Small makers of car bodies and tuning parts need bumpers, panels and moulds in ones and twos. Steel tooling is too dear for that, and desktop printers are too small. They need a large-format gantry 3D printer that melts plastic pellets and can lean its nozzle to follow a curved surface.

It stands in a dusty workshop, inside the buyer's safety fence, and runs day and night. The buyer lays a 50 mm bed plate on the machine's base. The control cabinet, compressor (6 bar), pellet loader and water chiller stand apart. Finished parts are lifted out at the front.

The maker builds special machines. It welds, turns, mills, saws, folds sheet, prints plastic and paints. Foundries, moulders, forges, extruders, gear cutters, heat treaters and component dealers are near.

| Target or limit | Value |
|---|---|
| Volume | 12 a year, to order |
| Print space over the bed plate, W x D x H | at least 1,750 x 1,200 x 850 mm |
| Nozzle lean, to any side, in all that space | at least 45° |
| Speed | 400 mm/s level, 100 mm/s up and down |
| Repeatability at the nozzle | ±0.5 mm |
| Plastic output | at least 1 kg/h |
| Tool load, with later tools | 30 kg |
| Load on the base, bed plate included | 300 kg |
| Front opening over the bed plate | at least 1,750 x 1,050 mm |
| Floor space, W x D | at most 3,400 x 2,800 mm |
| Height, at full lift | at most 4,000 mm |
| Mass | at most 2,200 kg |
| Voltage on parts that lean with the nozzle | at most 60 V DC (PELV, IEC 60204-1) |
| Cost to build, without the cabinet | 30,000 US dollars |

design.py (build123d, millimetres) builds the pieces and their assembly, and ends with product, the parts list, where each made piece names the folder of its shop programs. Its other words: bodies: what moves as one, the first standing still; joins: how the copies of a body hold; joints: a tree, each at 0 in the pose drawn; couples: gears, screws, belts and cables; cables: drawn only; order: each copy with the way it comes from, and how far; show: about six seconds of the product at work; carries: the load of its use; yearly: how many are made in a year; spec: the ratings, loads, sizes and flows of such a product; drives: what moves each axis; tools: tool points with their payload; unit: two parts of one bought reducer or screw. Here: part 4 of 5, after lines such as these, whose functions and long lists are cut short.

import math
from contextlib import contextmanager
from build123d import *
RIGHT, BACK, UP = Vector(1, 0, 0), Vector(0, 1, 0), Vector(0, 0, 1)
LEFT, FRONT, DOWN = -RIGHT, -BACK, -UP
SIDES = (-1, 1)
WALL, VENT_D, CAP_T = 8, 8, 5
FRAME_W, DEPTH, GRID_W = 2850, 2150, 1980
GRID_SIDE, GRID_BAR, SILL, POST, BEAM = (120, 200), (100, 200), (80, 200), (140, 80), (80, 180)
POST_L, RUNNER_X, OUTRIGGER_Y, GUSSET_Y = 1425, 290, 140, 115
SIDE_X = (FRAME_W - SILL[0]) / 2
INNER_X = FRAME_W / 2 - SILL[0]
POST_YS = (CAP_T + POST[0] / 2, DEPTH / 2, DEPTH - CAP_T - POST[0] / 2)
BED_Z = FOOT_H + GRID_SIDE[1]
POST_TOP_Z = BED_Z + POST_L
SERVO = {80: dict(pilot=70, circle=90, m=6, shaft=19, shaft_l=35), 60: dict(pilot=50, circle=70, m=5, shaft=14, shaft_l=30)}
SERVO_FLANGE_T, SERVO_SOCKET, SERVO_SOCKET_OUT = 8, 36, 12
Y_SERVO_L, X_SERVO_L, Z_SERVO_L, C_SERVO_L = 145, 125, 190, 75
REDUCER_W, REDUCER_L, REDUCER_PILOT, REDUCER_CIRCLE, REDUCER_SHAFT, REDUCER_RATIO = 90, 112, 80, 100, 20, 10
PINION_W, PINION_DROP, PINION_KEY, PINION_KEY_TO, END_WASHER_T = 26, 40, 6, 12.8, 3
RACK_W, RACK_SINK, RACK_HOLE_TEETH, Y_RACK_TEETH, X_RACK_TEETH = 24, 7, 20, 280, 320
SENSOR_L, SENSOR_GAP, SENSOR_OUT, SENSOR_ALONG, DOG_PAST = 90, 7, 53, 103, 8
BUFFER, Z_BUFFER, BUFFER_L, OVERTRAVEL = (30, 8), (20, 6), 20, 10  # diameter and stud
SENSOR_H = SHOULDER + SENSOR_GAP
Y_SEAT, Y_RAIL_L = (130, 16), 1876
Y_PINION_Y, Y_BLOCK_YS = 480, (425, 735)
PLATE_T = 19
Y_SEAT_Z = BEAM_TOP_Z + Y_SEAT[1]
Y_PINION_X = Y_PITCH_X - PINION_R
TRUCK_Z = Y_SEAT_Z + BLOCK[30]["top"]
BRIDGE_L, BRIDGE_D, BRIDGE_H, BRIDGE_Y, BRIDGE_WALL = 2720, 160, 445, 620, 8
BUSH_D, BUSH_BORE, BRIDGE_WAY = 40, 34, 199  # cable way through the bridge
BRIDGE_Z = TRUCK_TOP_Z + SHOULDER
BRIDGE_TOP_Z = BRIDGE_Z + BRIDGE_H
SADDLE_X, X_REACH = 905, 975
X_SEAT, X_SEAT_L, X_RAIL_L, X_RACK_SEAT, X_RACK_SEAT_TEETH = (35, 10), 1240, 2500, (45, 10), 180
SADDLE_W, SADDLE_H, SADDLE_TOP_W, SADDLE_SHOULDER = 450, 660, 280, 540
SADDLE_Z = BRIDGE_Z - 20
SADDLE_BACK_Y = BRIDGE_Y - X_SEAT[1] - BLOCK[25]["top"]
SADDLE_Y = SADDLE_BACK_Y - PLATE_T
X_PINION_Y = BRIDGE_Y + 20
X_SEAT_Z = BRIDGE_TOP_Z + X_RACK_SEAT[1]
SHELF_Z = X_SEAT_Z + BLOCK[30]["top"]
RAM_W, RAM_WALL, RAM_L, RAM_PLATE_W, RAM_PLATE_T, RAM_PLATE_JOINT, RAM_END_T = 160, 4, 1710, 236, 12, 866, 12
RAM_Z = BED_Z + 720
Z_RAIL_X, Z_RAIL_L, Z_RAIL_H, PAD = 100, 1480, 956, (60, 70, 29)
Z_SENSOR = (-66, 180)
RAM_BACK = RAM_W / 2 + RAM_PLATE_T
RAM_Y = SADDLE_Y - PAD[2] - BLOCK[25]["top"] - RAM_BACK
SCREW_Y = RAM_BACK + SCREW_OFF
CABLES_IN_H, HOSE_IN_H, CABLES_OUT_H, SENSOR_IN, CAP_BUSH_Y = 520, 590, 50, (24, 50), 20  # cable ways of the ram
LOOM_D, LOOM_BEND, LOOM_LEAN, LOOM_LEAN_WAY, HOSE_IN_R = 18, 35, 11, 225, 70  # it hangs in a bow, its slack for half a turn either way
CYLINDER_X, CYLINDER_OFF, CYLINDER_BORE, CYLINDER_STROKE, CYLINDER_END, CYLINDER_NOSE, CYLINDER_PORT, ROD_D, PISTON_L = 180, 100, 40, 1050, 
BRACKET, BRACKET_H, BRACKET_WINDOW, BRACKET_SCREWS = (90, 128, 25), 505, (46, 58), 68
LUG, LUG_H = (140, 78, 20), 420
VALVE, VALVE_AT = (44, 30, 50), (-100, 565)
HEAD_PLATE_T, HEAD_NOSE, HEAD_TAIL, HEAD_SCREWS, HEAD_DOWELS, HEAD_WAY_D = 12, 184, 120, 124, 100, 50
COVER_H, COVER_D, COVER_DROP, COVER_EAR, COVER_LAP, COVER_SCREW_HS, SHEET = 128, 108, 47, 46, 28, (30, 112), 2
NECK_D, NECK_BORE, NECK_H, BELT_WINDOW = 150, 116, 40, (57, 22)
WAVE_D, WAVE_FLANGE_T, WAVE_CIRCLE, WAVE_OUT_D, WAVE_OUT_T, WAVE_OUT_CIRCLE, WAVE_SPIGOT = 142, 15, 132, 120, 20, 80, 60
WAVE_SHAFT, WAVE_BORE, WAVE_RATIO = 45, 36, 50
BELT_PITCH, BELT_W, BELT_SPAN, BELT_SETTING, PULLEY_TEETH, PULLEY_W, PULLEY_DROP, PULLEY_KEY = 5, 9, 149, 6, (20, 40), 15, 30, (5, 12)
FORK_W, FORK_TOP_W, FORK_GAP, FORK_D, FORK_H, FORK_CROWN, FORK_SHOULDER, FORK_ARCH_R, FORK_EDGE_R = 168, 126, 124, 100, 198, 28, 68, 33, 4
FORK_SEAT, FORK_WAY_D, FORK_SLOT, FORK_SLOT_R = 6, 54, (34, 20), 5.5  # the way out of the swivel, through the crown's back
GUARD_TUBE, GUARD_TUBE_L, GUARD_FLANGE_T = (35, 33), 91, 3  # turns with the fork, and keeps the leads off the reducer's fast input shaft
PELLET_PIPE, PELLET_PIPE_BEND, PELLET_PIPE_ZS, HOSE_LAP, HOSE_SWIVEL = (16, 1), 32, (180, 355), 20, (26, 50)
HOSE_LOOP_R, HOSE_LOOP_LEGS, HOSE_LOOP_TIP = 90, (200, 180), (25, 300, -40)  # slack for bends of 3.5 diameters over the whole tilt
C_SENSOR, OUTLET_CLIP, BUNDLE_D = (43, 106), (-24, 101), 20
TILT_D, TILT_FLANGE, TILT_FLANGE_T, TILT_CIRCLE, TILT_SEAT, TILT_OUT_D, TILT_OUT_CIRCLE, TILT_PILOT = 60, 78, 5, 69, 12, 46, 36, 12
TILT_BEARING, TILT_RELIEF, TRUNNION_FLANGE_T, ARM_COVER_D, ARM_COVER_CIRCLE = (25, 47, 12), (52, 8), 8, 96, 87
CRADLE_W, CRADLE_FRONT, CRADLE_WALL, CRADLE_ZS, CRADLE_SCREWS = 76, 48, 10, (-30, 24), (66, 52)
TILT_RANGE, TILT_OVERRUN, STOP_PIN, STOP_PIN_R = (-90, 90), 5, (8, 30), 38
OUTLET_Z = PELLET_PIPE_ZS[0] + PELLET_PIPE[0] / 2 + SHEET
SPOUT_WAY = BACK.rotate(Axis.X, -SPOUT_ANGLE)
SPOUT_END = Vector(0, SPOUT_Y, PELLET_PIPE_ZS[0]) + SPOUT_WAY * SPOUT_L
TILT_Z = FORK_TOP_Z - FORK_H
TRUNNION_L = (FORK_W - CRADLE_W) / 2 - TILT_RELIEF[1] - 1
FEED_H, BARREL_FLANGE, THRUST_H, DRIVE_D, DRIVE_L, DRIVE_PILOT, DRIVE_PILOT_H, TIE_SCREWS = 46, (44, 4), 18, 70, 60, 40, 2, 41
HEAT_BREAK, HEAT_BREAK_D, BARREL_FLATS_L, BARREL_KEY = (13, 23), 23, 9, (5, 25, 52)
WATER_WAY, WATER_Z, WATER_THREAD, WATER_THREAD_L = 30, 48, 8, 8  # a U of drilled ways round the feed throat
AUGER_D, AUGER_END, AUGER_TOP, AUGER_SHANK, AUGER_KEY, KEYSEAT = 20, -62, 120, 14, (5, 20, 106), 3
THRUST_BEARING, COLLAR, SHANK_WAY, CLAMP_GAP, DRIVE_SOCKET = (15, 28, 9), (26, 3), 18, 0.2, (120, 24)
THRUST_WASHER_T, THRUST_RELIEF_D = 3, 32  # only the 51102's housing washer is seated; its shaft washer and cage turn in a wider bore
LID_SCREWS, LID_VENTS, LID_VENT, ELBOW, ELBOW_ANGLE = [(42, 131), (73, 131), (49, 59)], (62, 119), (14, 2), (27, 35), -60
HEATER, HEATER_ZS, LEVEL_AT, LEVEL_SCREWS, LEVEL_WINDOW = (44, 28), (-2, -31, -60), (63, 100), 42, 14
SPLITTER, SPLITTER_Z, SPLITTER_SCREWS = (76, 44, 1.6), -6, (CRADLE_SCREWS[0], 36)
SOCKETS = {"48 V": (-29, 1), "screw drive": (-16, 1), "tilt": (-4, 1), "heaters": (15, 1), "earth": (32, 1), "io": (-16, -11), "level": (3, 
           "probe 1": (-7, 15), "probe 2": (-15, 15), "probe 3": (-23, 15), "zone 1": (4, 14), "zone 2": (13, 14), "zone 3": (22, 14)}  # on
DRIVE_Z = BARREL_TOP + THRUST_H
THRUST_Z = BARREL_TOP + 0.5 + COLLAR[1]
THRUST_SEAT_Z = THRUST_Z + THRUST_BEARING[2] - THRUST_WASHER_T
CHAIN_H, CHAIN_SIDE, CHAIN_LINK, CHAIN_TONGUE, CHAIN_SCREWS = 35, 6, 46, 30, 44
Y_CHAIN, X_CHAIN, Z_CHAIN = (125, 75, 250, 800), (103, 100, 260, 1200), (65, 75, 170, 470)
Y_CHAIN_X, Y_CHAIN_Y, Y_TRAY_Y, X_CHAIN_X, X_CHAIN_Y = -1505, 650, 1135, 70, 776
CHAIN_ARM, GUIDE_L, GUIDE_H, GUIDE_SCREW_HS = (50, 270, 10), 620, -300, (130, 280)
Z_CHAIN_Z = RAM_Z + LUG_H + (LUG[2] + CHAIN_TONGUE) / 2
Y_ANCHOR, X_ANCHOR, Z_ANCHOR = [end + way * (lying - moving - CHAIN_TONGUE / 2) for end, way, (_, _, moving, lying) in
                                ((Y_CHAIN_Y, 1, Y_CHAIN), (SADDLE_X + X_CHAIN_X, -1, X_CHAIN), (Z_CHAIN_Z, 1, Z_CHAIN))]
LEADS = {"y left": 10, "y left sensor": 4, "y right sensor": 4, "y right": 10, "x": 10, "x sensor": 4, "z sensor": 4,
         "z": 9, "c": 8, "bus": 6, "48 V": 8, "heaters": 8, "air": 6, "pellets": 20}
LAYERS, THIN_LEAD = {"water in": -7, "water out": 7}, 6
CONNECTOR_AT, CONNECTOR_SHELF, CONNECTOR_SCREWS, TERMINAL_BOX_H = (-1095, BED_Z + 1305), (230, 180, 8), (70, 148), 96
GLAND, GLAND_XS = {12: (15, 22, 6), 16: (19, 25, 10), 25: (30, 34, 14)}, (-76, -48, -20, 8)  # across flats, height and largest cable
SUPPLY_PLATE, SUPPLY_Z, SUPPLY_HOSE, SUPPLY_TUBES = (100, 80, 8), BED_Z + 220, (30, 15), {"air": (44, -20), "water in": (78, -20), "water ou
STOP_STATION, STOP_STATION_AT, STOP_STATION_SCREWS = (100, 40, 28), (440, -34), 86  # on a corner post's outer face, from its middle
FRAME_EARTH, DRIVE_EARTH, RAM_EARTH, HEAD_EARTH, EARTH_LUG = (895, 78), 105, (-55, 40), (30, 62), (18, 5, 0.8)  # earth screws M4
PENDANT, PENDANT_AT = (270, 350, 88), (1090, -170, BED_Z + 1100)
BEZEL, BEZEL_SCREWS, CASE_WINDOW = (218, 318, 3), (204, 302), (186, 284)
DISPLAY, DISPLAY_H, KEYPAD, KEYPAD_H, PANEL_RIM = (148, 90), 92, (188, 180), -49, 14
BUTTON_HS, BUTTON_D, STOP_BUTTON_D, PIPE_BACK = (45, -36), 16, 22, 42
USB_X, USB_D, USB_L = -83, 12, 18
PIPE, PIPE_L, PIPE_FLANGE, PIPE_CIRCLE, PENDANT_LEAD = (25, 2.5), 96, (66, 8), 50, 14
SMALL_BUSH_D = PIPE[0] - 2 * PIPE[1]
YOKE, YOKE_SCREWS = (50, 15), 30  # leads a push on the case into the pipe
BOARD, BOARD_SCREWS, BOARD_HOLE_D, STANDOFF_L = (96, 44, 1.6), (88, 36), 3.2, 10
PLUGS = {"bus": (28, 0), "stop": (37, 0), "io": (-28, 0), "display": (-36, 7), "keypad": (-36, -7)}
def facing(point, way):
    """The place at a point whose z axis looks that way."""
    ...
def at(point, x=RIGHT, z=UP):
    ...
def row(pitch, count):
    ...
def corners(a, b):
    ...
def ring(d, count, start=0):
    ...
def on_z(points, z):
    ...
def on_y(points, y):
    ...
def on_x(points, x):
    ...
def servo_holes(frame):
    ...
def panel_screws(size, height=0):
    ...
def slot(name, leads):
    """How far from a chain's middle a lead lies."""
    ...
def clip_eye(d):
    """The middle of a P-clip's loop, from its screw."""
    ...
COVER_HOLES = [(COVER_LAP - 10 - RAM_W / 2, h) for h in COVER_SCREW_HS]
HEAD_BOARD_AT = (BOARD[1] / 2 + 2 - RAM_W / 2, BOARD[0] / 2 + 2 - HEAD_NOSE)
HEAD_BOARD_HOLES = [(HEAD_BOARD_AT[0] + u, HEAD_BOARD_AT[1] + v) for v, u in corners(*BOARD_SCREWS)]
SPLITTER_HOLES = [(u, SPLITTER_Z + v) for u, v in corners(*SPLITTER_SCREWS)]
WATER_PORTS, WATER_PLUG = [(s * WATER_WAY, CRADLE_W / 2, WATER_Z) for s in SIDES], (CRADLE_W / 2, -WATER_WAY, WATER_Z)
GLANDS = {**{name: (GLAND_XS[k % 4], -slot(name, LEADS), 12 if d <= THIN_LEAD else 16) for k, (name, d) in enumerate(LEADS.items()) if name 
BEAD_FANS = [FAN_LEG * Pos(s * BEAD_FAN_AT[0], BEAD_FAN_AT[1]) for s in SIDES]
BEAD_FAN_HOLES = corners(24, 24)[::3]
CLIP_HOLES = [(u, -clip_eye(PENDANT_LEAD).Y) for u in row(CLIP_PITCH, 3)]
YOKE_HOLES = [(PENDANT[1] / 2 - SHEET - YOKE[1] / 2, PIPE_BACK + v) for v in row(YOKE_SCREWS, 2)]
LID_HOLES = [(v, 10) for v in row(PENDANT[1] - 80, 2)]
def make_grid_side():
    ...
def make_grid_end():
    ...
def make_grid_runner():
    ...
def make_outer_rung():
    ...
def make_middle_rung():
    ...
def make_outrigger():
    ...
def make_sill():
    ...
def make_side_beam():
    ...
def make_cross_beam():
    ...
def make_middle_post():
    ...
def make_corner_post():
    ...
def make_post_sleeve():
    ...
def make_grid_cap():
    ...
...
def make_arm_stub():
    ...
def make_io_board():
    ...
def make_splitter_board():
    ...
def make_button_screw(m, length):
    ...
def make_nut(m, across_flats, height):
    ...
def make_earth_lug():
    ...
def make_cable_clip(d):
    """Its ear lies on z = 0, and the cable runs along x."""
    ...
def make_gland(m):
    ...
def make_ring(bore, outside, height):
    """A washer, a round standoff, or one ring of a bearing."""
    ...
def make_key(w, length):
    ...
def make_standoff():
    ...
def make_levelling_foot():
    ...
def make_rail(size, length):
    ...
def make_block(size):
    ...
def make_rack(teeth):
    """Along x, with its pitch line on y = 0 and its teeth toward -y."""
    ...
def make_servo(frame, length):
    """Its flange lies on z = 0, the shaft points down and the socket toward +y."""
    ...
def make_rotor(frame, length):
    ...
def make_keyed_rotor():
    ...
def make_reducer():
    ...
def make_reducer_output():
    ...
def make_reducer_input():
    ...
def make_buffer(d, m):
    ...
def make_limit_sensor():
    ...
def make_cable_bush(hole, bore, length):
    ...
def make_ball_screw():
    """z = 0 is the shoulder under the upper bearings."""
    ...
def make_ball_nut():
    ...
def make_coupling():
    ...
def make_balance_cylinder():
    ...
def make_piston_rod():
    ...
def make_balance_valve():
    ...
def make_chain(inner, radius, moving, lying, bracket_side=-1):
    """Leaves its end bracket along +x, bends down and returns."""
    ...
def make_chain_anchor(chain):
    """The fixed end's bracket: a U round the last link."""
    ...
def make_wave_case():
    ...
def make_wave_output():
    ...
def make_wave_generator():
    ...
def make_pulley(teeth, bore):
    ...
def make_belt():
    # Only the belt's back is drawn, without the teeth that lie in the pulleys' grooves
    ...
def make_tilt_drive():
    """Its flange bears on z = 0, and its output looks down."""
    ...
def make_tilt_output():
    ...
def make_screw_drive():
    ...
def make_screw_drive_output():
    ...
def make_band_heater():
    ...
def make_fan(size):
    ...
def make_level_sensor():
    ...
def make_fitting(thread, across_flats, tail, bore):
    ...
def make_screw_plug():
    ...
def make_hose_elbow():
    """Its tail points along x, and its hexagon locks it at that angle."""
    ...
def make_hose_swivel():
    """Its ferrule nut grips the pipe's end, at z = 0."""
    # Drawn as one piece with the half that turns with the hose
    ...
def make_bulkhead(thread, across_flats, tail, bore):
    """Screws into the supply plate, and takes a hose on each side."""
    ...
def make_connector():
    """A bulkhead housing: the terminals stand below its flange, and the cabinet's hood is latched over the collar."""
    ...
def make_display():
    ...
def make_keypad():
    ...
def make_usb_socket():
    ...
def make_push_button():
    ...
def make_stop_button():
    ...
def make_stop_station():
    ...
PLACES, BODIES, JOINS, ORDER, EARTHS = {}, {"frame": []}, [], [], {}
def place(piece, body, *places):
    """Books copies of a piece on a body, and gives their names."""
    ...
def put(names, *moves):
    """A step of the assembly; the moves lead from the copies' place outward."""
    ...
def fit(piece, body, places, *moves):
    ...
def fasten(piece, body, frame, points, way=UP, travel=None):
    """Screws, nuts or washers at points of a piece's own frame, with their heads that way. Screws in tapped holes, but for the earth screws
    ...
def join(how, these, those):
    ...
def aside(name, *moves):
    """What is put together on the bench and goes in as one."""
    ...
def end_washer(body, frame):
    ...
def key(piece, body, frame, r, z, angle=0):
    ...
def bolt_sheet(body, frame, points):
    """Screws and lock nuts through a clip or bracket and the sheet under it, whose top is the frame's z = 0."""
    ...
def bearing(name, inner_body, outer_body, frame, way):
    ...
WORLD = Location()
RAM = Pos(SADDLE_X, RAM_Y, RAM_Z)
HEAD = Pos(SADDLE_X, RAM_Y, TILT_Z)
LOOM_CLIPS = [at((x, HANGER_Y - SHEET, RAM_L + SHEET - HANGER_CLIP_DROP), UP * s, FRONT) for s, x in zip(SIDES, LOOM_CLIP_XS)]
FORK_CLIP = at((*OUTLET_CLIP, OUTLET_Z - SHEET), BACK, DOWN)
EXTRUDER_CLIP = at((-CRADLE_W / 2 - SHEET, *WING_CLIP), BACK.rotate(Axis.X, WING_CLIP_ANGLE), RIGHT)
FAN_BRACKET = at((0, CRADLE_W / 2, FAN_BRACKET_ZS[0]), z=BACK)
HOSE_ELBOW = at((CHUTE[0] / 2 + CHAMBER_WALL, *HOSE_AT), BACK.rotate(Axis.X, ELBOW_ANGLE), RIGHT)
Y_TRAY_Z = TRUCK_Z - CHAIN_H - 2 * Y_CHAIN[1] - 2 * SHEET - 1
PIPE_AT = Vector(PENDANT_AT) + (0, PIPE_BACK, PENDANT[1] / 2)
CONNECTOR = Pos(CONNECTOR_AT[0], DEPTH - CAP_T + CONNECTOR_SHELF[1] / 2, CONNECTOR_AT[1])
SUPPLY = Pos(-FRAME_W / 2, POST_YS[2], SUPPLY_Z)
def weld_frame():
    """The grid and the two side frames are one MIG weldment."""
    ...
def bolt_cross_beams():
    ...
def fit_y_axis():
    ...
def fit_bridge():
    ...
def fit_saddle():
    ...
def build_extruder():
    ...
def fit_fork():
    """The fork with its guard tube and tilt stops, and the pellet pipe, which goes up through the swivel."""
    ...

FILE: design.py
def fit_head():
    half, motor, wave = CRADLE_W / 2, RAM * Pos(0, -BELT_SPAN, 0), RAM * Pos(0, 0, -HEAD_PLATE_T - NECK_H)

    def pulley(piece, body, frame, shaft, way):
        key("Pulley key", body, frame, shaft / 2, PULLEY_W / 2 - PULLEY_DROP, 180)
        fit(piece, body, frame * Pos(0, 0, -PULLEY_DROP), way * 40)
        fasten("Set screw M4x5", body, frame, [(shaft / 2 + 5, 0, PULLEY_W / 2 - PULLEY_DROP)], RIGHT)

    with aside("head", DOWN * 140, FRONT * 800):
        fit("Head plate", "ram", RAM)
        fit("Limit sensor", "ram", HEAD * Pos(*C_SENSOR, OUTLET_Z + SENSOR_GAP), UP * 120)
        fasten("Sensor nut", "ram", RAM, on_z([C_SENSOR], -HEAD_PLATE_T), DOWN, 100)
        put(place("C servo", "ram", motor) + place("C rotor", "c rotor", motor), UP * 50)
        fasten("Washer M5", "ram", motor, on_z(servo_holes(60), -HEAD_PLATE_T), DOWN)
        fasten("Screw M5x30", "ram", motor, on_z(servo_holes(60), -HEAD_PLATE_T - 1), DOWN)
        fasten("Lock nut M5", "ram", motor, on_z(servo_holes(60), SERVO_FLANGE_T), UP, 90)
        pulley("Motor pulley", "c rotor", motor, SERVO[60]["shaft"], DOWN)
        fasten("Standoff", "ram", RAM, on_z(HEAD_BOARD_HOLES, 0))
        fit("IO board", "ram", RAM * Pos(*HEAD_BOARD_AT, STANDOFF_L) * Rot(0, 0, 90), UP * 100)
        fasten("Screw M3x6", "ram", RAM, on_z(HEAD_BOARD_HOLES, STANDOFF_L + BOARD[2]))
        with aside("swivel", DOWN * 80):
            put(place("Strain wave case", "ram", wave) + place("Flexspline", "fork", wave) + place("Wave generator", "c input", wave))
            pulley("Hollow pulley", "c input", RAM, WAVE_SHAFT, UP)
            fit("Neck ring", "ram", wave, UP * 60)
        # The endless belt is laid round the hollow pulley before the swivel goes on, and slipped over the motor's with the motor slid back
        ORDER.append({"put": place("Belt", "ram", RAM * Pos(0, 0, PULLEY_W / 2 - PULLEY_DROP)), "in_place": "wound"})
        fasten("Screw M5x65", "ram", wave, on_z(ring(WAVE_CIRCLE, 6), -WAVE_FLANGE_T), DOWN)
        fit_fork()
        tilt = HEAD * at((TILT_SEAT - FORK_W / 2, 0, 0), FRONT, LEFT)
        put(place("Tilt drive", "fork", tilt) + place("Tilt drive output", "extruder", HEAD * at((-half, 0, 0), FRONT, LEFT)), LEFT * 70)
        fasten("Screw M4x12", "fork", tilt, on_z(ring(TILT_CIRCLE, 6), TILT_FLANGE_T))
        with aside("cradle", RIGHT * 8, DOWN * 100):
            cradle = fit("Cradle", "extruder", HEAD)
            join("press", fasten("Dowel 8x30", "extruder", HEAD, [(half - STOP_PIN[1] / 2, -STOP_PIN_R, 0)], RIGHT), cradle)
        fasten("Screw M4x16", "extruder", HEAD, on_x(ring(TILT_OUT_CIRCLE, 4, 45), CRADLE_WALL - half), RIGHT, 150)
        fit("Trunnion", "extruder", HEAD * at((half, 0, 0), BACK, RIGHT), RIGHT * 70)
        fasten("Screw M4x16", "extruder", HEAD, on_x(ring(TILT_OUT_CIRCLE, 4), half + TRUNNION_FLANGE_T), RIGHT, 70)
        bearing("6005", "extruder", "fork", HEAD * facing((half + TRUNNION_L - TILT_BEARING[2], 0, 0), RIGHT), RIGHT)
        end_washer("extruder", HEAD * facing((half + TRUNNION_L, 0, 0), RIGHT))
        for s in SIDES:
            cover = HEAD * at((s * FORK_W / 2, 0, 0), UP, RIGHT * s)
            fit("Arm cover", "fork", cover, RIGHT * s * 30)
            fasten("Button screw M3x8", "fork", cover, on_z(ring(ARM_COVER_CIRCLE, 3), SHEET))
        with aside("extruder", BACK * 200):
            build_extruder()
        fasten("Screw M5x65", "extruder", HEAD, on_z(corners(*CRADLE_SCREWS), CRADLE_ZS[0]), DOWN)
        bracket = HEAD * FAN_BRACKET
        with aside("bead fans", BACK * 100):
            fit("Fan bracket", "extruder", bracket)
            for fan in BEAD_FANS:
                fit("Bead fan", "extruder", bracket * fan, Plane(bracket * fan).z_dir * 40)
                fasten("Screw M3x16", "extruder", bracket * fan, on_z(BEAD_FAN_HOLES, 10))
                fasten("Lock nut M3", "extruder", bracket * fan, on_z(BEAD_FAN_HOLES, -SHEET), DOWN)
        fasten("Standoff", "extruder", HEAD, on_y(SPLITTER_HOLES, half + SHEET), BACK)
        fit("Splitter board", "extruder", HEAD * at((0, half + SHEET + STANDOFF_L, SPLITTER_Z), LEFT, BACK), BACK * 4, RIGHT * 200)
        fasten("Screw M3x6", "extruder", HEAD, on_y(SPLITTER_HOLES, half + SHEET + STANDOFF_L + SPLITTER[2]), BACK)
        fit("Bundle clip", "extruder", HEAD * EXTRUDER_CLIP, RIGHT * 40)
        bolt_sheet("extruder", HEAD * EXTRUDER_CLIP, [(0, 0)])
    for s in SIDES:
        fit("Screw M8x25", "ram", [RAM * facing((s * HEAD_SCREWS / 2, y, -HEAD_PLATE_T), DOWN) for y in row(HEAD_SCREWS, 2)], DOWN * 40, RIGHT * s * 250)
    fit("Head cover", "ram", RAM * at((0, -RAM_W / 2 - COVER_D, COVER_H / 2 - COVER_DROP), LEFT, BACK), FRONT * 400)
    for s in SIDES:
        fasten("Button screw M4x8", "ram", RAM, on_x(COVER_HOLES, s * (RAM_W / 2 + SHEET)), RIGHT * s)


Y_CHAIN_END = Vector(Y_CHAIN_X, Y_CHAIN_Y, TRUCK_Z - CHAIN_H / 2)
X_CHAIN_END = Vector(SADDLE_X + X_CHAIN_X, X_CHAIN_Y, SADDLE_Z + SADDLE_H + CHAIN_ARM[2] + CHAIN_H / 2)
Z_CHAIN_END = Vector(SADDLE_X + CYLINDER_X, RAM_Y + RAM_W / 2 - LUG[1] - CHAIN_H / 2, Z_CHAIN_Z)
INLETS = {name: SUPPLY.position + (-x, y, SUPPLY_PLATE[2]) for name, (x, y) in {"pellets": SUPPLY_HOSE, **SUPPLY_TUBES}.items()}
STOP_STATIONS = [at((s * SIDE_X, y, BED_Z + POST_L / 2), UP, LEFT * s) * at((*STOP_STATION_AT, -POST[1] / 2), z=DOWN) for s, y in zip(SIDES, POST_YS[::2])]


def fit_chains():
    screws, anchor_screws = [[(u, v) for v in row(CHAIN_SCREWS, 2)] for u in (CHAIN_TONGUE / 2, 0)]
    for axis, body, anchor in (("Y", "frame", at((Y_CHAIN_X, Y_ANCHOR, Y_TRAY_Z + SHEET), BACK)), ("X", "bridge", Pos(X_ANCHOR, X_CHAIN_Y, BRIDGE_TOP_Z + SHEET)),
                               ("Z", "saddle", at((Z_CHAIN_END.X, SADDLE_Y - SHEET, Z_ANCHOR), UP, FRONT))):
        fit(f"{axis} chain anchor", body, anchor, Plane(anchor).z_dir * 30, {"Y": LEFT, "X": BACK, "Z": RIGHT}[axis] * 200)
        if axis == "X":
            fasten("Button screw M5x12", body, anchor, on_z(anchor_screws[:1], SHEET))
        bolt_sheet(body, anchor, anchor_screws[1:] if axis == "X" else anchor_screws)
    end = at(Y_CHAIN_END, FRONT)
    ORDER.append({"put": place("Y energy chain", "bridge", end), "in_place": "threaded"})
    fasten("Screw M5x30", "bridge", end, on_z(screws, CHAIN_H / 2 + PLATE_T))
    fasten("Lock nut M5", "bridge", end, on_z(screws, CHAIN_H / 2 - 3), DOWN)
    for piece, body, end in (("X energy chain", "saddle", at(X_CHAIN_END)), ("Z energy chain", "ram", at(Z_CHAIN_END, DOWN, FRONT))):
        ORDER.append({"put": place(piece, body, end), "in_place": "threaded"})
        fasten("Button screw M5x10", body, end, on_z(screws, 3 - CHAIN_H / 2))


def fit_supplies():
    w, d, t = CONNECTOR_SHELF
    connector = CONNECTOR * at((0, 0, 0), BACK, DOWN)
    fit("Base connector", "frame", connector, DOWN * 100)
    fasten("Screw M6x12", "frame", connector, on_z(corners(*CONNECTOR_SCREWS), 5))
    for m in GLAND:
        fasten(f"Gland M{m}", "frame", CONNECTOR, [(x, y, TERMINAL_BOX_H) for x, y, size in GLANDS.values() if size == m])
    fit("Terminal cover", "frame", CONNECTOR * at((0, d / 2 + SHEET, TERMINAL_BOX_H / 2), z=FRONT), BACK * 200)
    for s in SIDES:
        fasten("Button screw M4x8", "frame", CONNECTOR, [(s * (w / 2 + SHEET), 0, z) for z in (t / 2, TERMINAL_BOX_H - t / 2)], RIGHT * s)
    fasten("Hose coupling", "frame", WORLD, [INLETS["pellets"]])
    fasten("Air coupling", "frame", WORLD, [INLETS["air"]])
    fasten("Water coupling", "frame", WORLD, [INLETS[name] for name in LAYERS])
    for station in STOP_STATIONS:
        fit("Stop station", "frame", station, Plane(station).z_dir * 50)
        fasten("Screw M4x35", "frame", station, [(u, 0, STOP_STATION[2]) for u in row(STOP_STATION_SCREWS, 2)])
    for clip, wall in (("Cable clip", at((FRAME_W / 2, DEPTH / 2, POST_TOP_Z + BEAM[1] / 2), BACK, RIGHT)), ("Cable clip", at((0, DEPTH - CAP_T, POST_TOP_Z - BEAM[1] / 2), LEFT, BACK)),
                       ("Lead clip", at((-INNER_X, DEPTH / 2, POST_TOP_Z + BEAM[1] / 2), BACK, RIGHT))):
        fit(clip, "frame", [wall * Pos(*hole) for hole in CLIP_HOLES], Plane(wall).z_dir * 200)
        fasten("Button screw M5x10", "frame", wall, on_z(CLIP_HOLES, SHEET))


def fit_pendant():
    w, h, d = PENDANT
    case, face = at(PENDANT_AT, LEFT, BACK), at(PENDANT_AT, z=FRONT)
    for z, way in ((0, DOWN), (PIPE_L, UP)):
        join("press", fasten("Pipe bush", "frame", Pos(PIPE_AT), [(0, 0, z)], way), ["Pendant pipe-1"])
    with aside("pendant case", DOWN * 5, FRONT * 200):
        sheet = fit("Pendant case", "frame", case)
        # Clinch nuts and standoffs are pressed into the case and the lid before these are painted
        join("press", fasten("Clinch nut M4", "frame", case, on_z(corners(*BEZEL_SCREWS), SHEET), UP, 120), sheet)
        fit("Pendant yoke", "frame", Pos(PIPE_AT + DOWN * SHEET), BACK * 100)
        for s in SIDES:
            fasten("Button screw M4x8", "frame", case, on_x(YOKE_HOLES, s * w / 2), RIGHT * s)
    fasten("Screw M5x25", "frame", Pos(PIPE_AT), on_z(ring(PIPE_CIRCLE, 4, 45), -SHEET - YOKE[1]), DOWN)
    for button, nut, way, heights in (("Push button", "Push button nut", RIGHT, BUTTON_HS), ("Stop button", "Stop button nut", LEFT, BUTTON_HS[:1])):
        fit(button, "frame", [case * facing((way.X * w / 2, v, PIPE_BACK), way) for v in heights], way * -60)
        fit(nut, "frame", [case * facing((way.X * (w / 2 - SHEET), v, PIPE_BACK), -way) for v in heights], way * 70, FRONT * 100)
    with aside("bezel", FRONT * 100):
        fit("Bezel", "frame", face)
        fit("Display", "frame", face * Pos(0, DISPLAY_H, BEZEL[2]), FRONT * 50)
        fit("Keypad", "frame", face * Pos(0, KEYPAD_H, BEZEL[2]), FRONT * 50)
        fasten("USB socket", "frame", face, [(USB_X, DISPLAY_H, BEZEL[2])])
        fit("USB socket nut", "frame", face * at((USB_X, DISPLAY_H, 0), BACK, DOWN), BACK * 40)
        fasten("Screw M3x6", "frame", face, on_z(panel_screws(DISPLAY, DISPLAY_H) + panel_screws(KEYPAD, KEYPAD_H), 0), DOWN)
    fasten("Button screw M4x8", "frame", face, on_z(corners(*BEZEL_SCREWS), BEZEL[2]))
    lid = face * Pos(0, 0, -d)
    with aside("pendant lid", BACK * 40, DOWN * 400):
        sheet = fit("Pendant lid", "frame", lid)
        for s in SIDES:
            join("press", fasten("Clinch nut M4", "frame", lid, on_x(LID_HOLES, s * (w / 2 - 2 * SHEET)), LEFT * s), sheet)
        join("press", fit("Clinch standoff M3x10", "frame", [lid * Pos(*hole) for hole in corners(*BOARD_SCREWS)], BACK * 30), sheet)
        fit("IO board", "frame", lid * Pos(0, 0, STANDOFF_L), FRONT * 50)
        fasten("Screw M3x6", "frame", lid, on_z(corners(*BOARD_SCREWS), STANDOFF_L + BOARD[2]))
    for s in SIDES:
        fasten("Button screw M4x8", "frame", case, [(s * w / 2, v, d - z) for v, z in LID_HOLES], RIGHT * s)


for stage in (weld_frame, bolt_cross_beams, fit_y_axis, fit_bridge, fit_saddle, fit_head, fit_chains, fit_supplies, fit_pendant):
    stage()


# ---------------------------------------------------------------- cables and hoses but for the pendant's

X_LEADS = [name for name in LEADS if not name.startswith("y")]
Z_LEADS = ["z", "c", "bus", "48 V", "heaters", "pellets"]
LOOKS = {"air": "blue plastic", "pellets": "dark grey rubber", "earth": "#7fa52a plastic", **dict.fromkeys(LAYERS, "light grey plastic")}
ROUND_THE_PIPE = {"48 V": 160, "heaters": 200, "io": 235, "water in": 265, "water out": 295}  # angles in the guard tube
IN_THE_LOOM = {"48 V": 88, "heaters": 188, "io": 262, "water in": 318, "water out": 14}  # angles in the clip that it hangs from
IN_THE_CLIPS = {"48 V": (0, 6), "heaters": (0, -6), "io": (-6.3, -3), "water in": (6.3, -3), "water out": (6.3, 3), "tilt": (-6.3, 3)}


def via(body, frame, *points, radius=None):
    return [(body, frame.position + point, radius) for point in points]


def cable(d, way, finish="black rubber"):
    """A cable along a way of corners, each rounded to its own radius or to four diameters, as far as its legs allow."""
    legs = [b[1] - a[1] for a, b in zip(way, way[1:])]
    wanted = [0, *[max(d, (radius or 4 * d) * math.tan(math.radians(before.get_angle(after)) / 2)) for (_, _, radius), before, after in zip(way[1:], legs, legs[1:])], 0]
    room = [min(1, 0.98 * leg.length / (a + b)) for leg, a, b in zip(legs, wanted, wanted[1:])]
    through = [[way[0][0], way[0][1], legs[0].normalized()]]
    for k, (body, corner, _) in enumerate(way[1:-1], 1):
        reach = wanted[k] * min(room[k - 1:k + 1])
        through += [[body, corner + leg.normalized() * side * reach, leg.normalized()] for leg, side in zip(legs[k - 1:], SIDES)]
    through.append([way[-1][0], way[-1][1], legs[-1].normalized()])
    return {"d": d, "finish": finish, "through": through}


def from_connector(name, z):
    """From the base connector's terminals up through a gland, to a height."""
    x, y, _ = GLANDS[name]
    return via("frame", CONNECTOR, (0.7 * x, 0.6 * y, 25), (x, y, TERMINAL_BOX_H - 20), (x, y, z - CONNECTOR_AT[1]))


def through_y_chain(name):
    (_, r, moving, _), layer = Y_CHAIN, LAYERS.get(name, 0)
    x, high, low = Y_CHAIN_X + slot(name, LEADS), Y_CHAIN_END.Z + layer, Y_CHAIN_END.Z - 2 * r - layer
    if name in INLETS:
        start = via("frame", WORLD, INLETS[name] + UP * 20, INLETS[name] + UP * 300, (x, DEPTH - 30 - layer, low - 300), (x, DEPTH - 30 - layer, low))
    else:
        start = from_connector(name, low) + via("frame", WORLD, (x, CONNECTOR.position.Y + GLANDS[name][1], low))
    return start + via("bridge", WORLD, *[(x, Y_CHAIN_Y - moving - r - layer, z) for z in (low, high)], radius=r + layer)


def through_bridge(name, side, lane, *end):
    """In at the left cheek, along the ribs' middle holes and out through the front web."""
    x, y, z = Y_CHAIN_X + slot(name, LEADS), BRIDGE_Y + BRIDGE_D / 2 + lane[0], BRIDGE_Z + BRIDGE_WAY + lane[1]
    return through_y_chain(name) + via("bridge", WORLD, (x, y, Y_CHAIN_END.Z), (x, y, z), (side * Y_PINION_X, y, z), *end)


def through_x_chain(name):
    (_, r, moving, _), layer, x, y = X_CHAIN, LAYERS.get(name, 0), Y_CHAIN_X + slot(name, LEADS), X_CHAIN_Y + slot(name, X_LEADS)
    high, low, cheek = X_CHAIN_END.Z + layer, X_CHAIN_END.Z - 2 * r - layer, layer - FRAME_W / 2
    return (through_y_chain(name) + via("bridge", WORLD, (x, y, Y_CHAIN_END.Z + layer), (cheek, y, BRIDGE_Z + 140), (cheek, y, low))
            + via("saddle", WORLD, *[(X_CHAIN_END.X + moving + r + layer, y, z) for z in (low, high)], radius=r + layer))


def to_saddle(name, x, *end):
    return through_x_chain(name) + via("saddle", Pos(SADDLE_X, 0), (x, X_CHAIN_Y + slot(name, X_LEADS), X_CHAIN_END.Z + LAYERS.get(name, 0)), *end)


def into_ram(name, lane, *end):
    """Back under the X chain, down through the right cylinder bracket and the Z chain, and in at the ram's side."""
    (_, r, moving, _), layer, s, y = Z_CHAIN, LAYERS.get(name, 0), slot(name, Z_LEADS), X_CHAIN_Y + slot(name, X_LEADS)
    near, far, bend, under = Z_CHAIN_END.Y - layer, Z_CHAIN_END.Y + 2 * r + layer, Z_CHAIN_END.Z - moving - r - layer, X_CHAIN_END.Z - 128 - layer
    window = (CYLINDER_X + s / 2, far - 1 if layer else far + (12 if Z_LEADS.index(name) % 2 else -16))
    way = to_saddle(name, -20 - layer, (-20 - layer, y, under), (window[0], y, under), (*window, under + 90), (*window, SADDLE_Z + BRACKET_H - 40), (CYLINDER_X + s, far, SADDLE_Z + 350))
    way += via("ram", Pos(Z_CHAIN_END.X + s, 0), (0, far, bend), (0, near, bend), (0, near, Z_CHAIN_END.Z + 10), radius=r + layer)
    return way + via("ram", RAM, (CYLINDER_X + s, lane[0] - 10, lane[1]), *end)


def over_the_hanger(name):
    """Up the ram in a tied loom, through the hanger's right clip, over, and down through its left one into the bow."""
    (u, v), = ring(LOOM_D - LEADS.get(name, THIN_LEAD), 1, IN_THE_LOOM[name])
    down, up = [(clip * Pos(clip_eye(LOOM_D))).position + (-s * u, v, 0) for s, clip in zip(SIDES, LOOM_CLIPS)]
    r, bow = LOOM_BEND - u, DOWN.rotate(Axis.Y, -LOOM_LEAN).rotate(Axis.Z, LOOM_LEAN_WAY)
    return (via("ram", RAM, (up.X, up.Y, HOSE_IN_H + 200)) + via("ram", RAM, up + UP * (r + 10), down + UP * (r + 10), radius=r)
            + via("ram", RAM, down + DOWN * 20, down + DOWN * 20 + bow * 20))


def down_the_swivel(name):
    """Past the hose swivel, and along the pellet pipe through the guard tube and out of the crown."""
    (u, v), = ring((GUARD_TUBE[1] + PELLET_PIPE[0]) / 2, 1, ROUND_THE_PIPE[name])
    z, top = PELLET_PIPE_ZS[0] + v - abs(u) / 2, FORK_H - FORK_SEAT + GUARD_TUBE_L
    return (via("fork", HEAD, (1.5 * u, 1.5 * v, PELLET_PIPE_ZS[1] + HOSE_SWIVEL[1]), (1.5 * u, 1.5 * v, top + 40), (u, v, top + 10))
            + via("fork", HEAD, (u, v, z), radius=PELLET_PIPE_BEND - v - abs(u) / 4) + via("fork", HEAD, (u, FORK_D / 2 + 12, z)))


def service_loop(name):
    """From the fork's clip to the extruder's, tied into one bundle, with slack for the whole tilt; it passes on the extruder's left."""
    (u, v), eye = IN_THE_CLIPS[name], clip_eye(BUNDLE_D)
    upper = [(FORK_CLIP * Pos(eye + (x, u, -v))).position for x in (-20, 150 + v)]
    lower = [(EXTRUDER_CLIP * Pos(eye + (x, -v, u))).position for x in (75, 30, -14)]
    return (via("fork", HEAD, upper[0]) + via("fork", HEAD, upper[1], (lower[0].X, upper[1].Y, lower[0].Z), lower[0], radius=60 + v)
            + via("extruder", HEAD, *lower[1:]))

def loom_lead(name, start, end):
    """A lead or tube that passes C: between the hanger and the hose swivel nothing holds it, and it twists along all of that length."""
    d, finish = LEADS.get(name, THIN_LEAD), LOOKS.get(name, "black rubber")
    lead = cable(d, start + over_the_hanger(name), finish)
    lead["through"] += cable(d, down_the_swivel(name) + service_loop(name) + end)["through"]
    return lead


def to_splitter(name, straight=30):
    """Into a socket of the splitter board."""
    x, z = SOCKETS[name]
    return via("extruder", HEAD * Pos(x, CRADLE_W / 2 + SHEET + STANDOFF_L + SPLITTER[2], SPLITTER_Z + z), (0, straight, 0), (0, 0, 0))


def route_head():
    """From the head's board to the home sensor and the splitter board, and from that to drives, heaters, probes, fans and level sensor."""
    (board_x, board_y), board, height = HEAD_BOARD_AT, STANDOFF_L + BOARD[2], CABLES_OUT_H + 11
    io_y, home_y, sensor = board_y + PLUGS["io"][0], board_y + PLUGS["stop"][0], Vector(*C_SENSOR, TILT_Z + OUTLET_Z + SENSOR_GAP + SENSOR_L - RAM_Z)
    socket = Pos(0, 0, DRIVE_Z + DRIVE_SOCKET[1]) * Rot(0, 0, DRIVE_SOCKET[0]) * Pos(DRIVE_D / 2 + 3, 0)
    cables = [
        cable(4, via("ram", RAM, sensor, sensor + UP * 14, (SENSOR_IN[0], 135, SENSOR_IN[1]), (SENSOR_IN[0], 60, SENSOR_IN[1]), (45, 0, SENSOR_IN[1]), (9, -55, CABLES_OUT_H - 2),
                     (9, home_y, CABLES_OUT_H - 2), (board_x, home_y, CABLES_OUT_H - 2), (board_x, home_y, board))),
        loom_lead("io", via("ram", RAM, (board_x, io_y, board), (board_x, io_y, height), (board_x, board_y + 22, height), (2, board_y + 22, height), (2, -44, height),
                            (50, -60, height + 50), (50, -60, CABLES_IN_H)), to_splitter("io")),
        cable(5, via("fork", HEAD, (-56, 0, TILT_D / 2 - 5), (-56, 0, 100), (-56, 55, 140)) + service_loop("tilt") + to_splitter("tilt")),
        cable(5, via("extruder", HEAD, socket.position, (socket * Pos(22, 0)).position, (-36, 105, 90), (-10, 105, SPLITTER_Z)) + to_splitter("screw drive")),
        cable(2.5, via("extruder", HEAD, (-20, LEVEL_AT[0], LEVEL_AT[1] - 10), (-20, LEVEL_AT[0], 70), (3, 95, 40), (3, 95, SPLITTER_Z)) + to_splitter("level"))]
    for k, z in enumerate(HEATER_ZS):
        for s, d, lead in ((-1, 2, f"probe {k + 1}"), (1, 3, f"zone {k + 1}")):
            x = s * (18 + 3.5 * k)
            cables.append(cable(d, via("extruder", HEAD, (s * 7, 28, z), (x, 28, z), (x, 28, 20), (SOCKETS[lead][0], 82, 28)) + to_splitter(lead), "light grey fabric"))
    for k, fan in enumerate(BEAD_FANS, 1):
        edge = (FAN_BRACKET * fan * Pos(0, 14, 10)).position
        cables.append(cable(2.5, via("extruder", HEAD, edge, edge + UP * 12) + to_splitter(f"fan {k}")))
    # The pellet hose's loop passes on the extruder's right, where its locked elbow holds it off the board, the heaters and the stop dowels
    tail = [(HOSE_ELBOW * Pos(ELBOW[1] + x, 0, ELBOW[0])).position for x in (HOSE_LOOP_LEGS[1], 22, 0)]
    way = via("fork", HEAD, SPOUT_END, SPOUT_END + SPOUT_WAY * HOSE_LOOP_LEGS[0], HOSE_LOOP_TIP, tail[0], radius=HOSE_LOOP_R) + via("extruder", HEAD, *tail[1:])
    return cables + [cable(LEADS["pellets"], way, "light grey rubber")]


def route_cables():
    y_socket, x_socket = TRUCK_Z + REDUCER_L + Y_SERVO_L - SERVO_SOCKET, SHELF_Z + REDUCER_L + X_SERVO_L - SERVO_SOCKET
    large, small, way_z = 40 + SERVO_SOCKET_OUT, 30 + SERVO_SOCKET_OUT, BRIDGE_Z + BRIDGE_WAY
    z_socket, c_socket, board = RAM_L + Z_SERVO_L - SERVO_SOCKET, C_SERVO_L - SERVO_SOCKET, STANDOFF_L + BOARD[2]
    valve, port_z = Vector(VALVE_AT[0], SADDLE_BACK_Y + 10, SADDLE_Z + VALVE_AT[1]), SADDLE_Z + BRACKET_H + BRACKET[2] + CYLINDER_PORT[1]
    z_sensor = Vector(Z_SENSOR[0], RAM_Y + RAM_BACK + SENSOR_H + SENSOR_L, SADDLE_Z + Z_SENSOR[1])
    x_sensor = Vector(-SENSOR_ALONG, X_PINION_Y + SENSOR_OUT, X_SEAT_Z + SENSOR_H + SENSOR_L)
    board_x, bus_y, ways = HEAD_BOARD_AT[0], HEAD_BOARD_AT[1] + PLUGS["bus"][0], {}
    for s, side in zip(SIDES, ("left", "right")):
        sensor = Vector(s * (Y_PINION_X + SENSOR_OUT), Y_PINION_Y + SENSOR_ALONG, Y_SEAT_Z + SENSOR_H + SENSOR_L)
        ways[f"y {side}"] = through_bridge(f"y {side}", s, (s * 6, y_socket - way_z), (s * Y_PINION_X, Y_PINION_Y + large, y_socket))
        ways[f"y {side} sensor"] = through_bridge(f"y {side} sensor", s, (s * 3, -10), (s * Y_PINION_X, sensor.Y, way_z - 10), sensor + UP * 60, sensor)
    ways["x"] = to_saddle("x", -160, (-160, X_PINION_Y, x_socket), (-large, X_PINION_Y, x_socket))
    ways["x sensor"] = to_saddle("x sensor", x_sensor.X, x_sensor + UP * 60, x_sensor)
    ways["z sensor"] = to_saddle("z sensor", -134, (-134, valve.Y - 3, port_z + 50), (-134, valve.Y - 3, SHELF_Z - 10), (-110, valve.Y - 3, SHELF_Z - 50), (-110, valve.Y - 3, z_sensor.Z + 150), z_sensor + (0, 20, 70), z_sensor + BACK * 20, z_sensor)
    ways["air"] = to_saddle("air", valve.X, (valve.X, valve.Y, X_CHAIN_END.Z + 40), valve + UP * (VALVE[2] / 2))
    ways["z"] = into_ram("z", (18, CABLES_IN_H), (30, 12, CABLES_IN_H), (36, 50, HOSE_IN_H + 30), (0, CAP_BUSH_Y, z_socket), (0, SCREW_Y - small, z_socket))
    ways["c"] = into_ram("c", (-5, CABLES_IN_H), (32, -11, CABLES_IN_H), (22, -40, c_socket + 150), (0, -36, c_socket), (0, small - BELT_SPAN, c_socket))
    ways["bus"] = into_ram("bus", (4, CABLES_IN_H), (42, -2, CABLES_IN_H), (36, -56, 240), (-8, -45, CABLES_OUT_H + 4), (-8, bus_y, CABLES_OUT_H + 4),
                           (board_x, bus_y, CABLES_OUT_H + 4), (board_x, bus_y, board))
    # The pellet hose turns straight down the C axis, away from the loom, and its swivel keeps it from twisting
    ways["pellets"] = (into_ram("pellets", (2, HOSE_IN_H + 4))
                       + via("ram", RAM, (0, 0, HOSE_IN_H + 4), (0, 0, TILT_Z + PELLET_PIPE_ZS[1] + HOSE_SWIVEL[1] - RAM_Z), radius=HOSE_IN_R))
    cables = [cable(LEADS[name], way, LOOKS.get(name, "black rubber")) for name, way in ways.items()]
    for name, y, h, riser in (("48 V", -1, CABLES_IN_H + 11, (44, -18)), ("heaters", -9, CABLES_IN_H + 8, (46, -40))):
        cables.append(loom_lead(name, into_ram(name, (y + 18, h), (36, y, h), (*riser, HOSE_IN_H)), to_splitter(name)))
    for (name, layer), (x, y, z) in zip(LAYERS.items(), WATER_PORTS):
        way = into_ram(name, (2 + layer, HOSE_IN_H - 11), (68, 0.7 * layer, HOSE_IN_H - 11), (40, 4 * layer, HOSE_IN_H - 11), (25, 4 * layer, HOSE_IN_H + 40))
        cables.append(loom_lead(name, way, via("extruder", HEAD, (x, y + 55, z), (x, y + 20, z))))
    cables += route_head()
    for s in SIDES:
        x, y = s * (CYLINDER_X + CYLINDER_PORT[0]), SADDLE_Y - CYLINDER_OFF
        way = [(valve.X + s * VALVE[0] / 2, valve.Y, port_z), (x + s * 26, valve.Y, port_z), (x + s * 26, y, port_z), (x, y, port_z)]
        cables.append(cable(6, via("saddle", Pos(SADDLE_X, 0), *way), LOOKS["air"]))
    # Earth wires: the frame's from the base connector, each carriage's from its servo's earth terminal, and the extruder's from the splitter board
    rise = UP * (REDUCER_L + 10)
    for name, inward in (("y left", FRONT), ("y right", FRONT), ("x", RIGHT)):
        body, corner, _ = EARTHS[name][-1]
        EARTHS[name] += via(body, Pos(corner), rise, rise + inward * 21)
    EARTHS["frame"] += from_connector("earth", Y_SEAT_Z)[::-1]
    EARTHS["z"] += via("ram", RAM, (RAM_EARTH[0], SCREW_Y, RAM_L + 60), (-30, SCREW_Y, RAM_L + 60))
    EARTHS["head"] += via("extruder", HEAD, (HEAD_EARTH[0], 75, 88), (HEAD_EARTH[0] + 6, 105, 45)) + to_splitter("earth", 40)
    cables += [cable(4, way, LOOKS["earth"]) for way in EARTHS.values()]
    # Pendant: its board to display, keypad and buttons; the orange lead goes round the right side of the frame to the base connector
    pendant, lid, outside = Pos(*PENDANT_AT), PENDANT[2] - STANDOFF_L - BOARD[2], FRAME_W / 2 + clip_eye(PENDANT_LEAD).Z
    behind, (low, high) = DEPTH - CAP_T + clip_eye(PENDANT_LEAD).Z, [POST_TOP_Z + v for v in row(BEAM[1], 2)]
    way = via("frame", pendant, (PLUGS["bus"][0], lid, 0), (PLUGS["bus"][0], 24, 20), (0, PIPE_BACK, 120), radius=45) + via("frame", Pos(PIPE_AT), (0, 0, 150), (60, 10, 350), (165, 30, 120), radius=45)
    way += via("frame", WORLD, (outside, -80, high), (outside, DEPTH - 150, high), (outside, DEPTH + 50, low), (1200, DEPTH + 50, low), (1000, behind, low), (CONNECTOR_AT[0] + 450, behind, low),
               (CONNECTOR_AT[0] + 220, behind + 100, high))
    cables.append(cable(PENDANT_LEAD, way + from_connector("pendant", high)[::-1], "orange rubber"))
    # Stop stations: the left one's lead is clipped inside the left beam, and the right one's is tied to the orange lead
    (left, right), eye = [(station * Pos(STOP_STATION[0] / 2, 0, STOP_STATION[2] / 2)).position for station in STOP_STATIONS], clip_eye(THIN_LEAD)
    inside, z = eye.Z - INNER_X, high + CLIP_HOLES[0][1] + eye.Y
    way = via("frame", WORLD, left, left + UP * 60, (left.X, 175, low), (inside, 175, low + 50), (inside, 300, z), (inside, DEPTH + 23, z))
    cables.append(cable(THIN_LEAD, way + from_connector("left stop", z)[::-1]))
    way = via("frame", WORLD, right, (right.X, right.Y, low - 11), (outside, DEPTH + 50, low - 11), (1200, DEPTH + 50, low - 11), (1000, behind, low - 12), (CONNECTOR_AT[0] + 400, behind, low - 12),
              (CONNECTOR_AT[0] + 180, behind + 55, high - 50))
    cables.append(cable(THIN_LEAD, way + from_connector("right stop", high - 50)[::-1]))
    for (x, z), h in ((PLUGS["display"], DISPLAY_H), (PLUGS["keypad"], KEYPAD_H)):
        cables.append(cable(4, via("frame", pendant, (x, lid, z), (x, 48, z), (x, 48, h), (x, 22 - BEZEL[2], h))))
    cables.append(cable(3, via("frame", pendant * Pos(USB_X, 0, DISPLAY_H), (0, USB_L - BEZEL[2], 0), (0, 36, 0), (28, 36, 0), (28, 22 - BEZEL[2], 0))))
    for z, (x, h) in zip((4, -4, 0), [(30 - PENDANT[0] / 2, h) for h in BUTTON_HS] + [(PENDANT[0] / 2 - 40, BUTTON_HS[0])]):
        pad = PLUGS["io" if x < 0 else "stop"][0]
        cables.append(cable(3, via("frame", pendant, (pad, lid, z), (pad, 52, z), (0.7 * x, PIPE_BACK, h), (x, PIPE_BACK, h))))
    return cables


CABLES = route_cables()


def copies(piece, shape):
    return [spot * shape for spot in PLACES[piece]]


if __name__ == "__main__":
    assembly = Compound(children=[
        *copies("Grid runner", make_grid_runner()),  # Grid runner
        *copies("Middle rung", make_middle_rung()),  # Middle rung
        *copies("Grid end", make_grid_end()),  # Grid end
        *copies("Outer rung", make_outer_rung()),  # Outer rung
        *copies("Grid side", make_grid_side()),  # Grid side
        *copies("Grid cap", make_grid_cap()),  # Grid cap
        *copies("Foot plate", make_foot_plate()),  # Foot plate
        *copies("Outrigger", make_outrigger()),  # Outrigger
        *copies("Sill", make_sill()),  # Sill
        *copies("Sill cap", make_sill_cap()),  # Sill cap
        *copies("Corner post", make_corner_post()),  # Corner post
        *copies("Post sleeve", make_post_sleeve()),  # Post sleeve
        *copies("Gusset", make_gusset()),  # Gusset
        *copies("Middle post", make_middle_post()),  # Middle post
        *copies("Small gusset", make_small_gusset()),  # Small gusset
        *copies("Side beam", make_side_beam()),  # Side beam
        *copies("Beam cap", make_beam_cap()),  # Beam cap
        *copies("Y seat", make_y_seat()),  # Y seat
        *copies("Mirrored Y seat", make_mirrored_y_seat()),  # Mirrored Y seat
        *copies("Tray bracket", make_tray_bracket()),  # Tray bracket
        *copies("Supply plate", make_supply_plate()),  # Supply plate
        *copies("Foot nut", make_nut(20, 30, 10)),  # Foot nut
        *copies("Levelling foot", make_levelling_foot()),  # Levelling foot
        *copies("Cross beam", make_cross_beam()),  # Cross beam
        *copies("Lap plate", make_lap_plate()),  # Lap plate
        *copies("Arm stub", make_arm_stub()),  # Arm stub
        *copies("Pendant arm", make_pendant_arm()),  # Pendant arm
        *copies("Pendant pipe", make_pendant_pipe()),  # Pendant pipe
        *copies("Pipe flange", make_pipe_flange()),  # Pipe flange
        *copies("Connector shelf", make_connector_shelf()),  # Connector shelf
        *copies("Gland plate", make_gland_plate()),  # Gland plate
        *copies("Y tray", make_y_tray()),  # Y tray
        *copies("Y rail", make_rail(30, Y_RAIL_L)),  # Y rail
        *copies("Y rack", make_rack(Y_RACK_TEETH)),  # Y rack
        *copies("Y block", make_block(30)),  # Y block
        *copies("Stop block", make_stop_block()),  # Stop block
        *copies("Buffer", make_buffer(*BUFFER)),  # Buffer
        *copies("Left truck", make_left_truck()),  # Left truck
        *copies("Motor plate", make_motor_plate()),  # Motor plate
        *copies("Reducer input", make_reducer_input()),  # Reducer input
        *copies("Reducer", make_reducer()),  # Reducer
        *copies("Reducer output", make_reducer_output()),  # Reducer output
        *copies("Pinion key", make_key(PINION_KEY, 20)),  # Pinion key
        *copies("Pinion", make_pinion()),  # Pinion
        *copies("End washer", make_end_washer()),  # End washer
        *copies("Pinion guard", make_pinion_guard()),  # Pinion guard
        *copies("Y rotor", make_rotor(80, Y_SERVO_L)),  # Y rotor
        *copies("Y servo", make_servo(80, Y_SERVO_L)),  # Y servo
        *copies("Limit sensor", make_limit_sensor()),  # Limit sensor
        *copies("Sensor nut", make_nut(12, 18, 6)),  # Sensor nut
        *copies("Right truck", make_right_truck()),  # Right truck
        *copies("Front web", make_front_web()),  # Front web
        *copies("Bridge rib", make_bridge_rib()),  # Bridge rib
        *copies("Bridge bottom", make_bridge_bottom()),  # Bridge bottom
        *copies("Bridge top", make_bridge_top()),  # Bridge top
        *copies("Rear web", make_rear_web()),  # Rear web
        *copies("Bridge cheek", make_bridge_cheek()),  # Bridge cheek
        *copies("Bridge foot", make_bridge_foot()),  # Bridge foot
        *copies("X seat", make_x_seat()),  # X seat
        *copies("Rack seat", make_rack_seat()),  # Rack seat
        *copies("Stop plate", make_stop_plate()),  # Stop plate
        *copies("Pipe bush", make_cable_bush(SMALL_BUSH_D, PENDANT_LEAD + 0.5, 20)),  # Pipe bush
        *copies("Cable bush", make_cable_bush(BUSH_D, BUSH_BORE, 16)),  # Cable bush
        *copies("X rail", make_rail(25, X_RAIL_L)),  # X rail
        *copies("X block", make_block(25)),  # X block
        *copies("X rack", make_rack(X_RACK_TEETH)),  # X rack
        *copies("X tray", make_x_tray()),  # X tray
        *copies("Ram tube", make_ram_tube()),  # Ram tube
        *copies("Lower ram plate", make_lower_ram_plate()),  # Lower ram plate
        *copies("Upper ram plate", make_upper_ram_plate()),  # Upper ram plate
        *copies("Ram flange", make_ram_flange()),  # Ram flange
        *copies("Ram cap", make_ram_cap()),  # Ram cap
        *copies("Rod lug", make_rod_lug()),  # Rod lug
        *copies("Z rail", make_rail(25, Z_RAIL_L)),  # Z rail
        *copies("Z block", make_block(25)),  # Z block
        *copies("Ball screw", make_ball_screw()),  # Ball screw
        *copies("Ball nut", make_ball_nut()),  # Ball nut
        *copies("Nut housing", make_nut_housing()),  # Nut housing
        *copies("Bearing block", make_bearing_block()),  # Bearing block
        *copies("Z buffer", make_buffer(*Z_BUFFER)),  # Z buffer
        *copies("7004 inner ring", make_ring(20, 27, 12)),  # 7004 inner ring
        *copies("7004 outer ring", make_ring(27.1, 42, 12)),  # 7004 outer ring
        *copies("6004 inner ring", make_ring(20, 27, 12)),  # 6004 inner ring
        *copies("6004 outer ring", make_ring(27.1, 42, 12)),  # 6004 outer ring
        *copies("Bearing cap", make_bearing_cap()),  # Bearing cap
        *copies("Bearing spacer", make_bearing_spacer()),  # Bearing spacer
        *copies("Screw locknut", make_nut(20, 30, 10)),  # Screw locknut
        *copies("Coupling", make_coupling()),  # Coupling
        *copies("Z rotor", make_rotor(60, Z_SERVO_L)),  # Z rotor
        *copies("Z servo", make_servo(60, Z_SERVO_L)),  # Z servo
        *copies("Loom hanger", make_loom_hanger()),  # Loom hanger
        *copies("Loom clip", make_cable_clip(LOOM_D)),  # Loom clip
        *copies("Hanger screw with thread lock", make_button_screw(4, 8)),  # Hanger screw with thread lock
        *copies("Block pad", make_block_pad()),  # Block pad
        *copies("Drive shelf", make_drive_shelf()),  # Drive shelf
        *copies("X rotor", make_rotor(80, X_SERVO_L)),  # X rotor
        *copies("X servo", make_servo(80, X_SERVO_L)),  # X servo
        *copies("Saddle plate", make_saddle_plate()),  # Saddle plate
        *copies("Cylinder bracket", make_cylinder_bracket()),  # Cylinder bracket
        *copies("Balance cylinder", make_balance_cylinder()),  # Balance cylinder
        *copies("Piston rod", make_piston_rod()),  # Piston rod
        *copies("Rod nut", make_nut(12, 18, 6)),  # Rod nut
        *copies("Balance valve", make_balance_valve()),  # Balance valve
        *copies("Chain arm", make_chain_arm()),  # Chain arm
        *copies("Chain guide", make_chain_guide()),  # Chain guide
        *copies("Head plate", make_head_plate()),  # Head plate
        *copies("C servo", make_servo(60, C_SERVO_L)),  # C servo
        *copies("C rotor", make_keyed_rotor()),  # C rotor
        *copies("Pulley key", make_key(*PULLEY_KEY)),  # Pulley key
        *copies("Motor pulley", make_pulley(PULLEY_TEETH[0], SERVO[60]["shaft"])),  # Motor pulley
        *copies("Standoff", make_standoff()),  # Standoff
        *copies("IO board", make_io_board()),  # IO board
        *copies("Strain wave case", make_wave_case()),  # Strain wave case
        *copies("Flexspline", make_wave_output()),  # Flexspline
        *copies("Wave generator", make_wave_generator()),  # Wave generator
        *copies("Hollow pulley", make_pulley(PULLEY_TEETH[1], WAVE_SHAFT)),  # Hollow pulley
        *copies("Neck ring", make_neck_ring()),  # Neck ring
        *copies("Belt", make_belt()),  # Belt
        *copies("Fork", make_fork()),  # Fork
        *copies("Guard tube", make_guard_tube()),  # Guard tube
        *copies("Outlet bracket", make_outlet_bracket()),  # Outlet bracket
        *copies("Pellet pipe", make_pellet_pipe()),  # Pellet pipe
        *copies("Dog nut", make_nut(8, 13, 4)),  # Dog nut
        *copies("Bundle clip", make_cable_clip(BUNDLE_D)),  # Bundle clip
        *copies("Hose swivel", make_hose_swivel()),  # Hose swivel
        *copies("Tilt drive", make_tilt_drive()),  # Tilt drive
        *copies("Tilt drive output", make_tilt_output()),  # Tilt drive output
        *copies("Cradle", make_cradle()),  # Cradle
        *copies("Trunnion", make_trunnion()),  # Trunnion
        *copies("6005 inner ring", make_ring(25, 32, 12)),  # 6005 inner ring
        *copies("6005 outer ring", make_ring(32.1, 47, 12)),  # 6005 outer ring
        *copies("Arm cover", make_arm_cover()),  # Arm cover
        *copies("Feed block", make_feed_block()),  # Feed block
        *copies("Water fitting", make_fitting(WATER_THREAD, 12, 11, 4)),  # Water fitting
        *copies("Screw plug", make_screw_plug()),  # Screw plug
        *copies("Barrel", make_barrel()),  # Barrel
        *copies("Barrel key", make_key(*BARREL_KEY[:2])),  # Barrel key
        *copies("Extruder screw", make_extruder_screw()),  # Extruder screw
        *copies("Thrust bearing shaft washer", make_ring(*THRUST_BEARING[:2], THRUST_SEAT_Z - THRUST_Z - 0.05)),  # Thrust bearing shaft washer
        *copies("Thrust bearing housing washer", make_ring(16, THRUST_BEARING[1], THRUST_WASHER_T)),  # Thrust bearing housing washer
        *copies("Thrust housing", make_thrust_housing()),  # Thrust housing
        *copies("Screw key", make_key(*AUGER_KEY[:2])),  # Screw key
        *copies("Screw drive", make_screw_drive()),  # Screw drive
        *copies("Screw drive output", make_screw_drive_output()),  # Screw drive output
        *copies("Band heater", make_band_heater()),  # Band heater
        *copies("Breaker plate", make_breaker_plate()),  # Breaker plate
        *copies("Nozzle", make_nozzle()),  # Nozzle
        *copies("Pellet chamber", make_pellet_chamber()),  # Pellet chamber
        *copies("Vent lid", make_vent_lid()),  # Vent lid
        *copies("Hose elbow", make_hose_elbow()),  # Hose elbow
        *copies("Level sensor", make_level_sensor()),  # Level sensor
        *copies("Splitter board", make_splitter_board()),  # Splitter board
        *copies("Fan bracket", make_fan_bracket()),  # Fan bracket
        *copies("Bead fan", make_fan(30)),  # Bead fan
        *copies("Head cover", make_head_cover()),  # Head cover
        *copies("Y chain anchor", make_chain_anchor(Y_CHAIN)),  # Y chain anchor
        *copies("X chain anchor", make_chain_anchor(X_CHAIN)),  # X chain anchor
        *copies("Z chain anchor", make_chain_anchor(Z_CHAIN)),  # Z chain anchor
        *copies("Y energy chain", make_chain(*Y_CHAIN, bracket_side=1)),  # Y energy chain
        *copies("X energy chain", make_chain(*X_CHAIN)),  # X energy chain
        *copies("Z energy chain", make_chain(*Z_CHAIN)),  # Z energy chain
        *copies("Base connector", make_connector()),  # Base connector
        *copies("Gland M12", make_gland(12)),  # Gland M12
        *copies("Gland M16", make_gland(16)),  # Gland M16
        *copies("Gland M25", make_gland(25)),  # Gland M25
        *copies("Terminal cover", make_terminal_cover()),  # Terminal cover
        *copies("Hose coupling", make_bulkhead(20, 24, 16, 14)),  # Hose coupling
        *copies("Air coupling", make_bulkhead(14, 17, 12, 6)),  # Air coupling
        *copies("Water coupling", make_bulkhead(14, 17, 12, 6)),  # Water coupling
        *copies("Stop station", make_stop_station()),  # Stop station
        *copies("Earth lug", make_earth_lug()),  # Earth lug
        *copies("Cable clip", make_cable_clip(PENDANT_LEAD)),  # Cable clip
        *copies("Lead clip", make_cable_clip(THIN_LEAD)),  # Lead clip
        *copies("Pendant case", make_pendant_case()),  # Pendant case
        *copies("Pendant yoke", make_pendant_yoke()),  # Pendant yoke
        *copies("USB socket", make_usb_socket()),  # USB socket
        *copies("USB socket nut", make_nut(USB_D, 18, 6)),  # USB socket nut
        *copies("Push button", make_push_button()),  # Push button
        *copies("Push button nut", make_nut(BUTTON_D, 24, 8)),  # Push button nut
        *copies("Stop button", make_stop_button()),  # Stop button
        *copies("Stop button nut", make_nut(STOP_BUTTON_D, 27, 6)),  # Stop button nut
        *copies("Bezel", make_bezel()),  # Bezel
        *copies("Display", make_display()),  # Display
        *copies("Keypad", make_keypad()),  # Keypad
        *copies("Pendant lid", make_pendant_lid()),  # Pendant lid
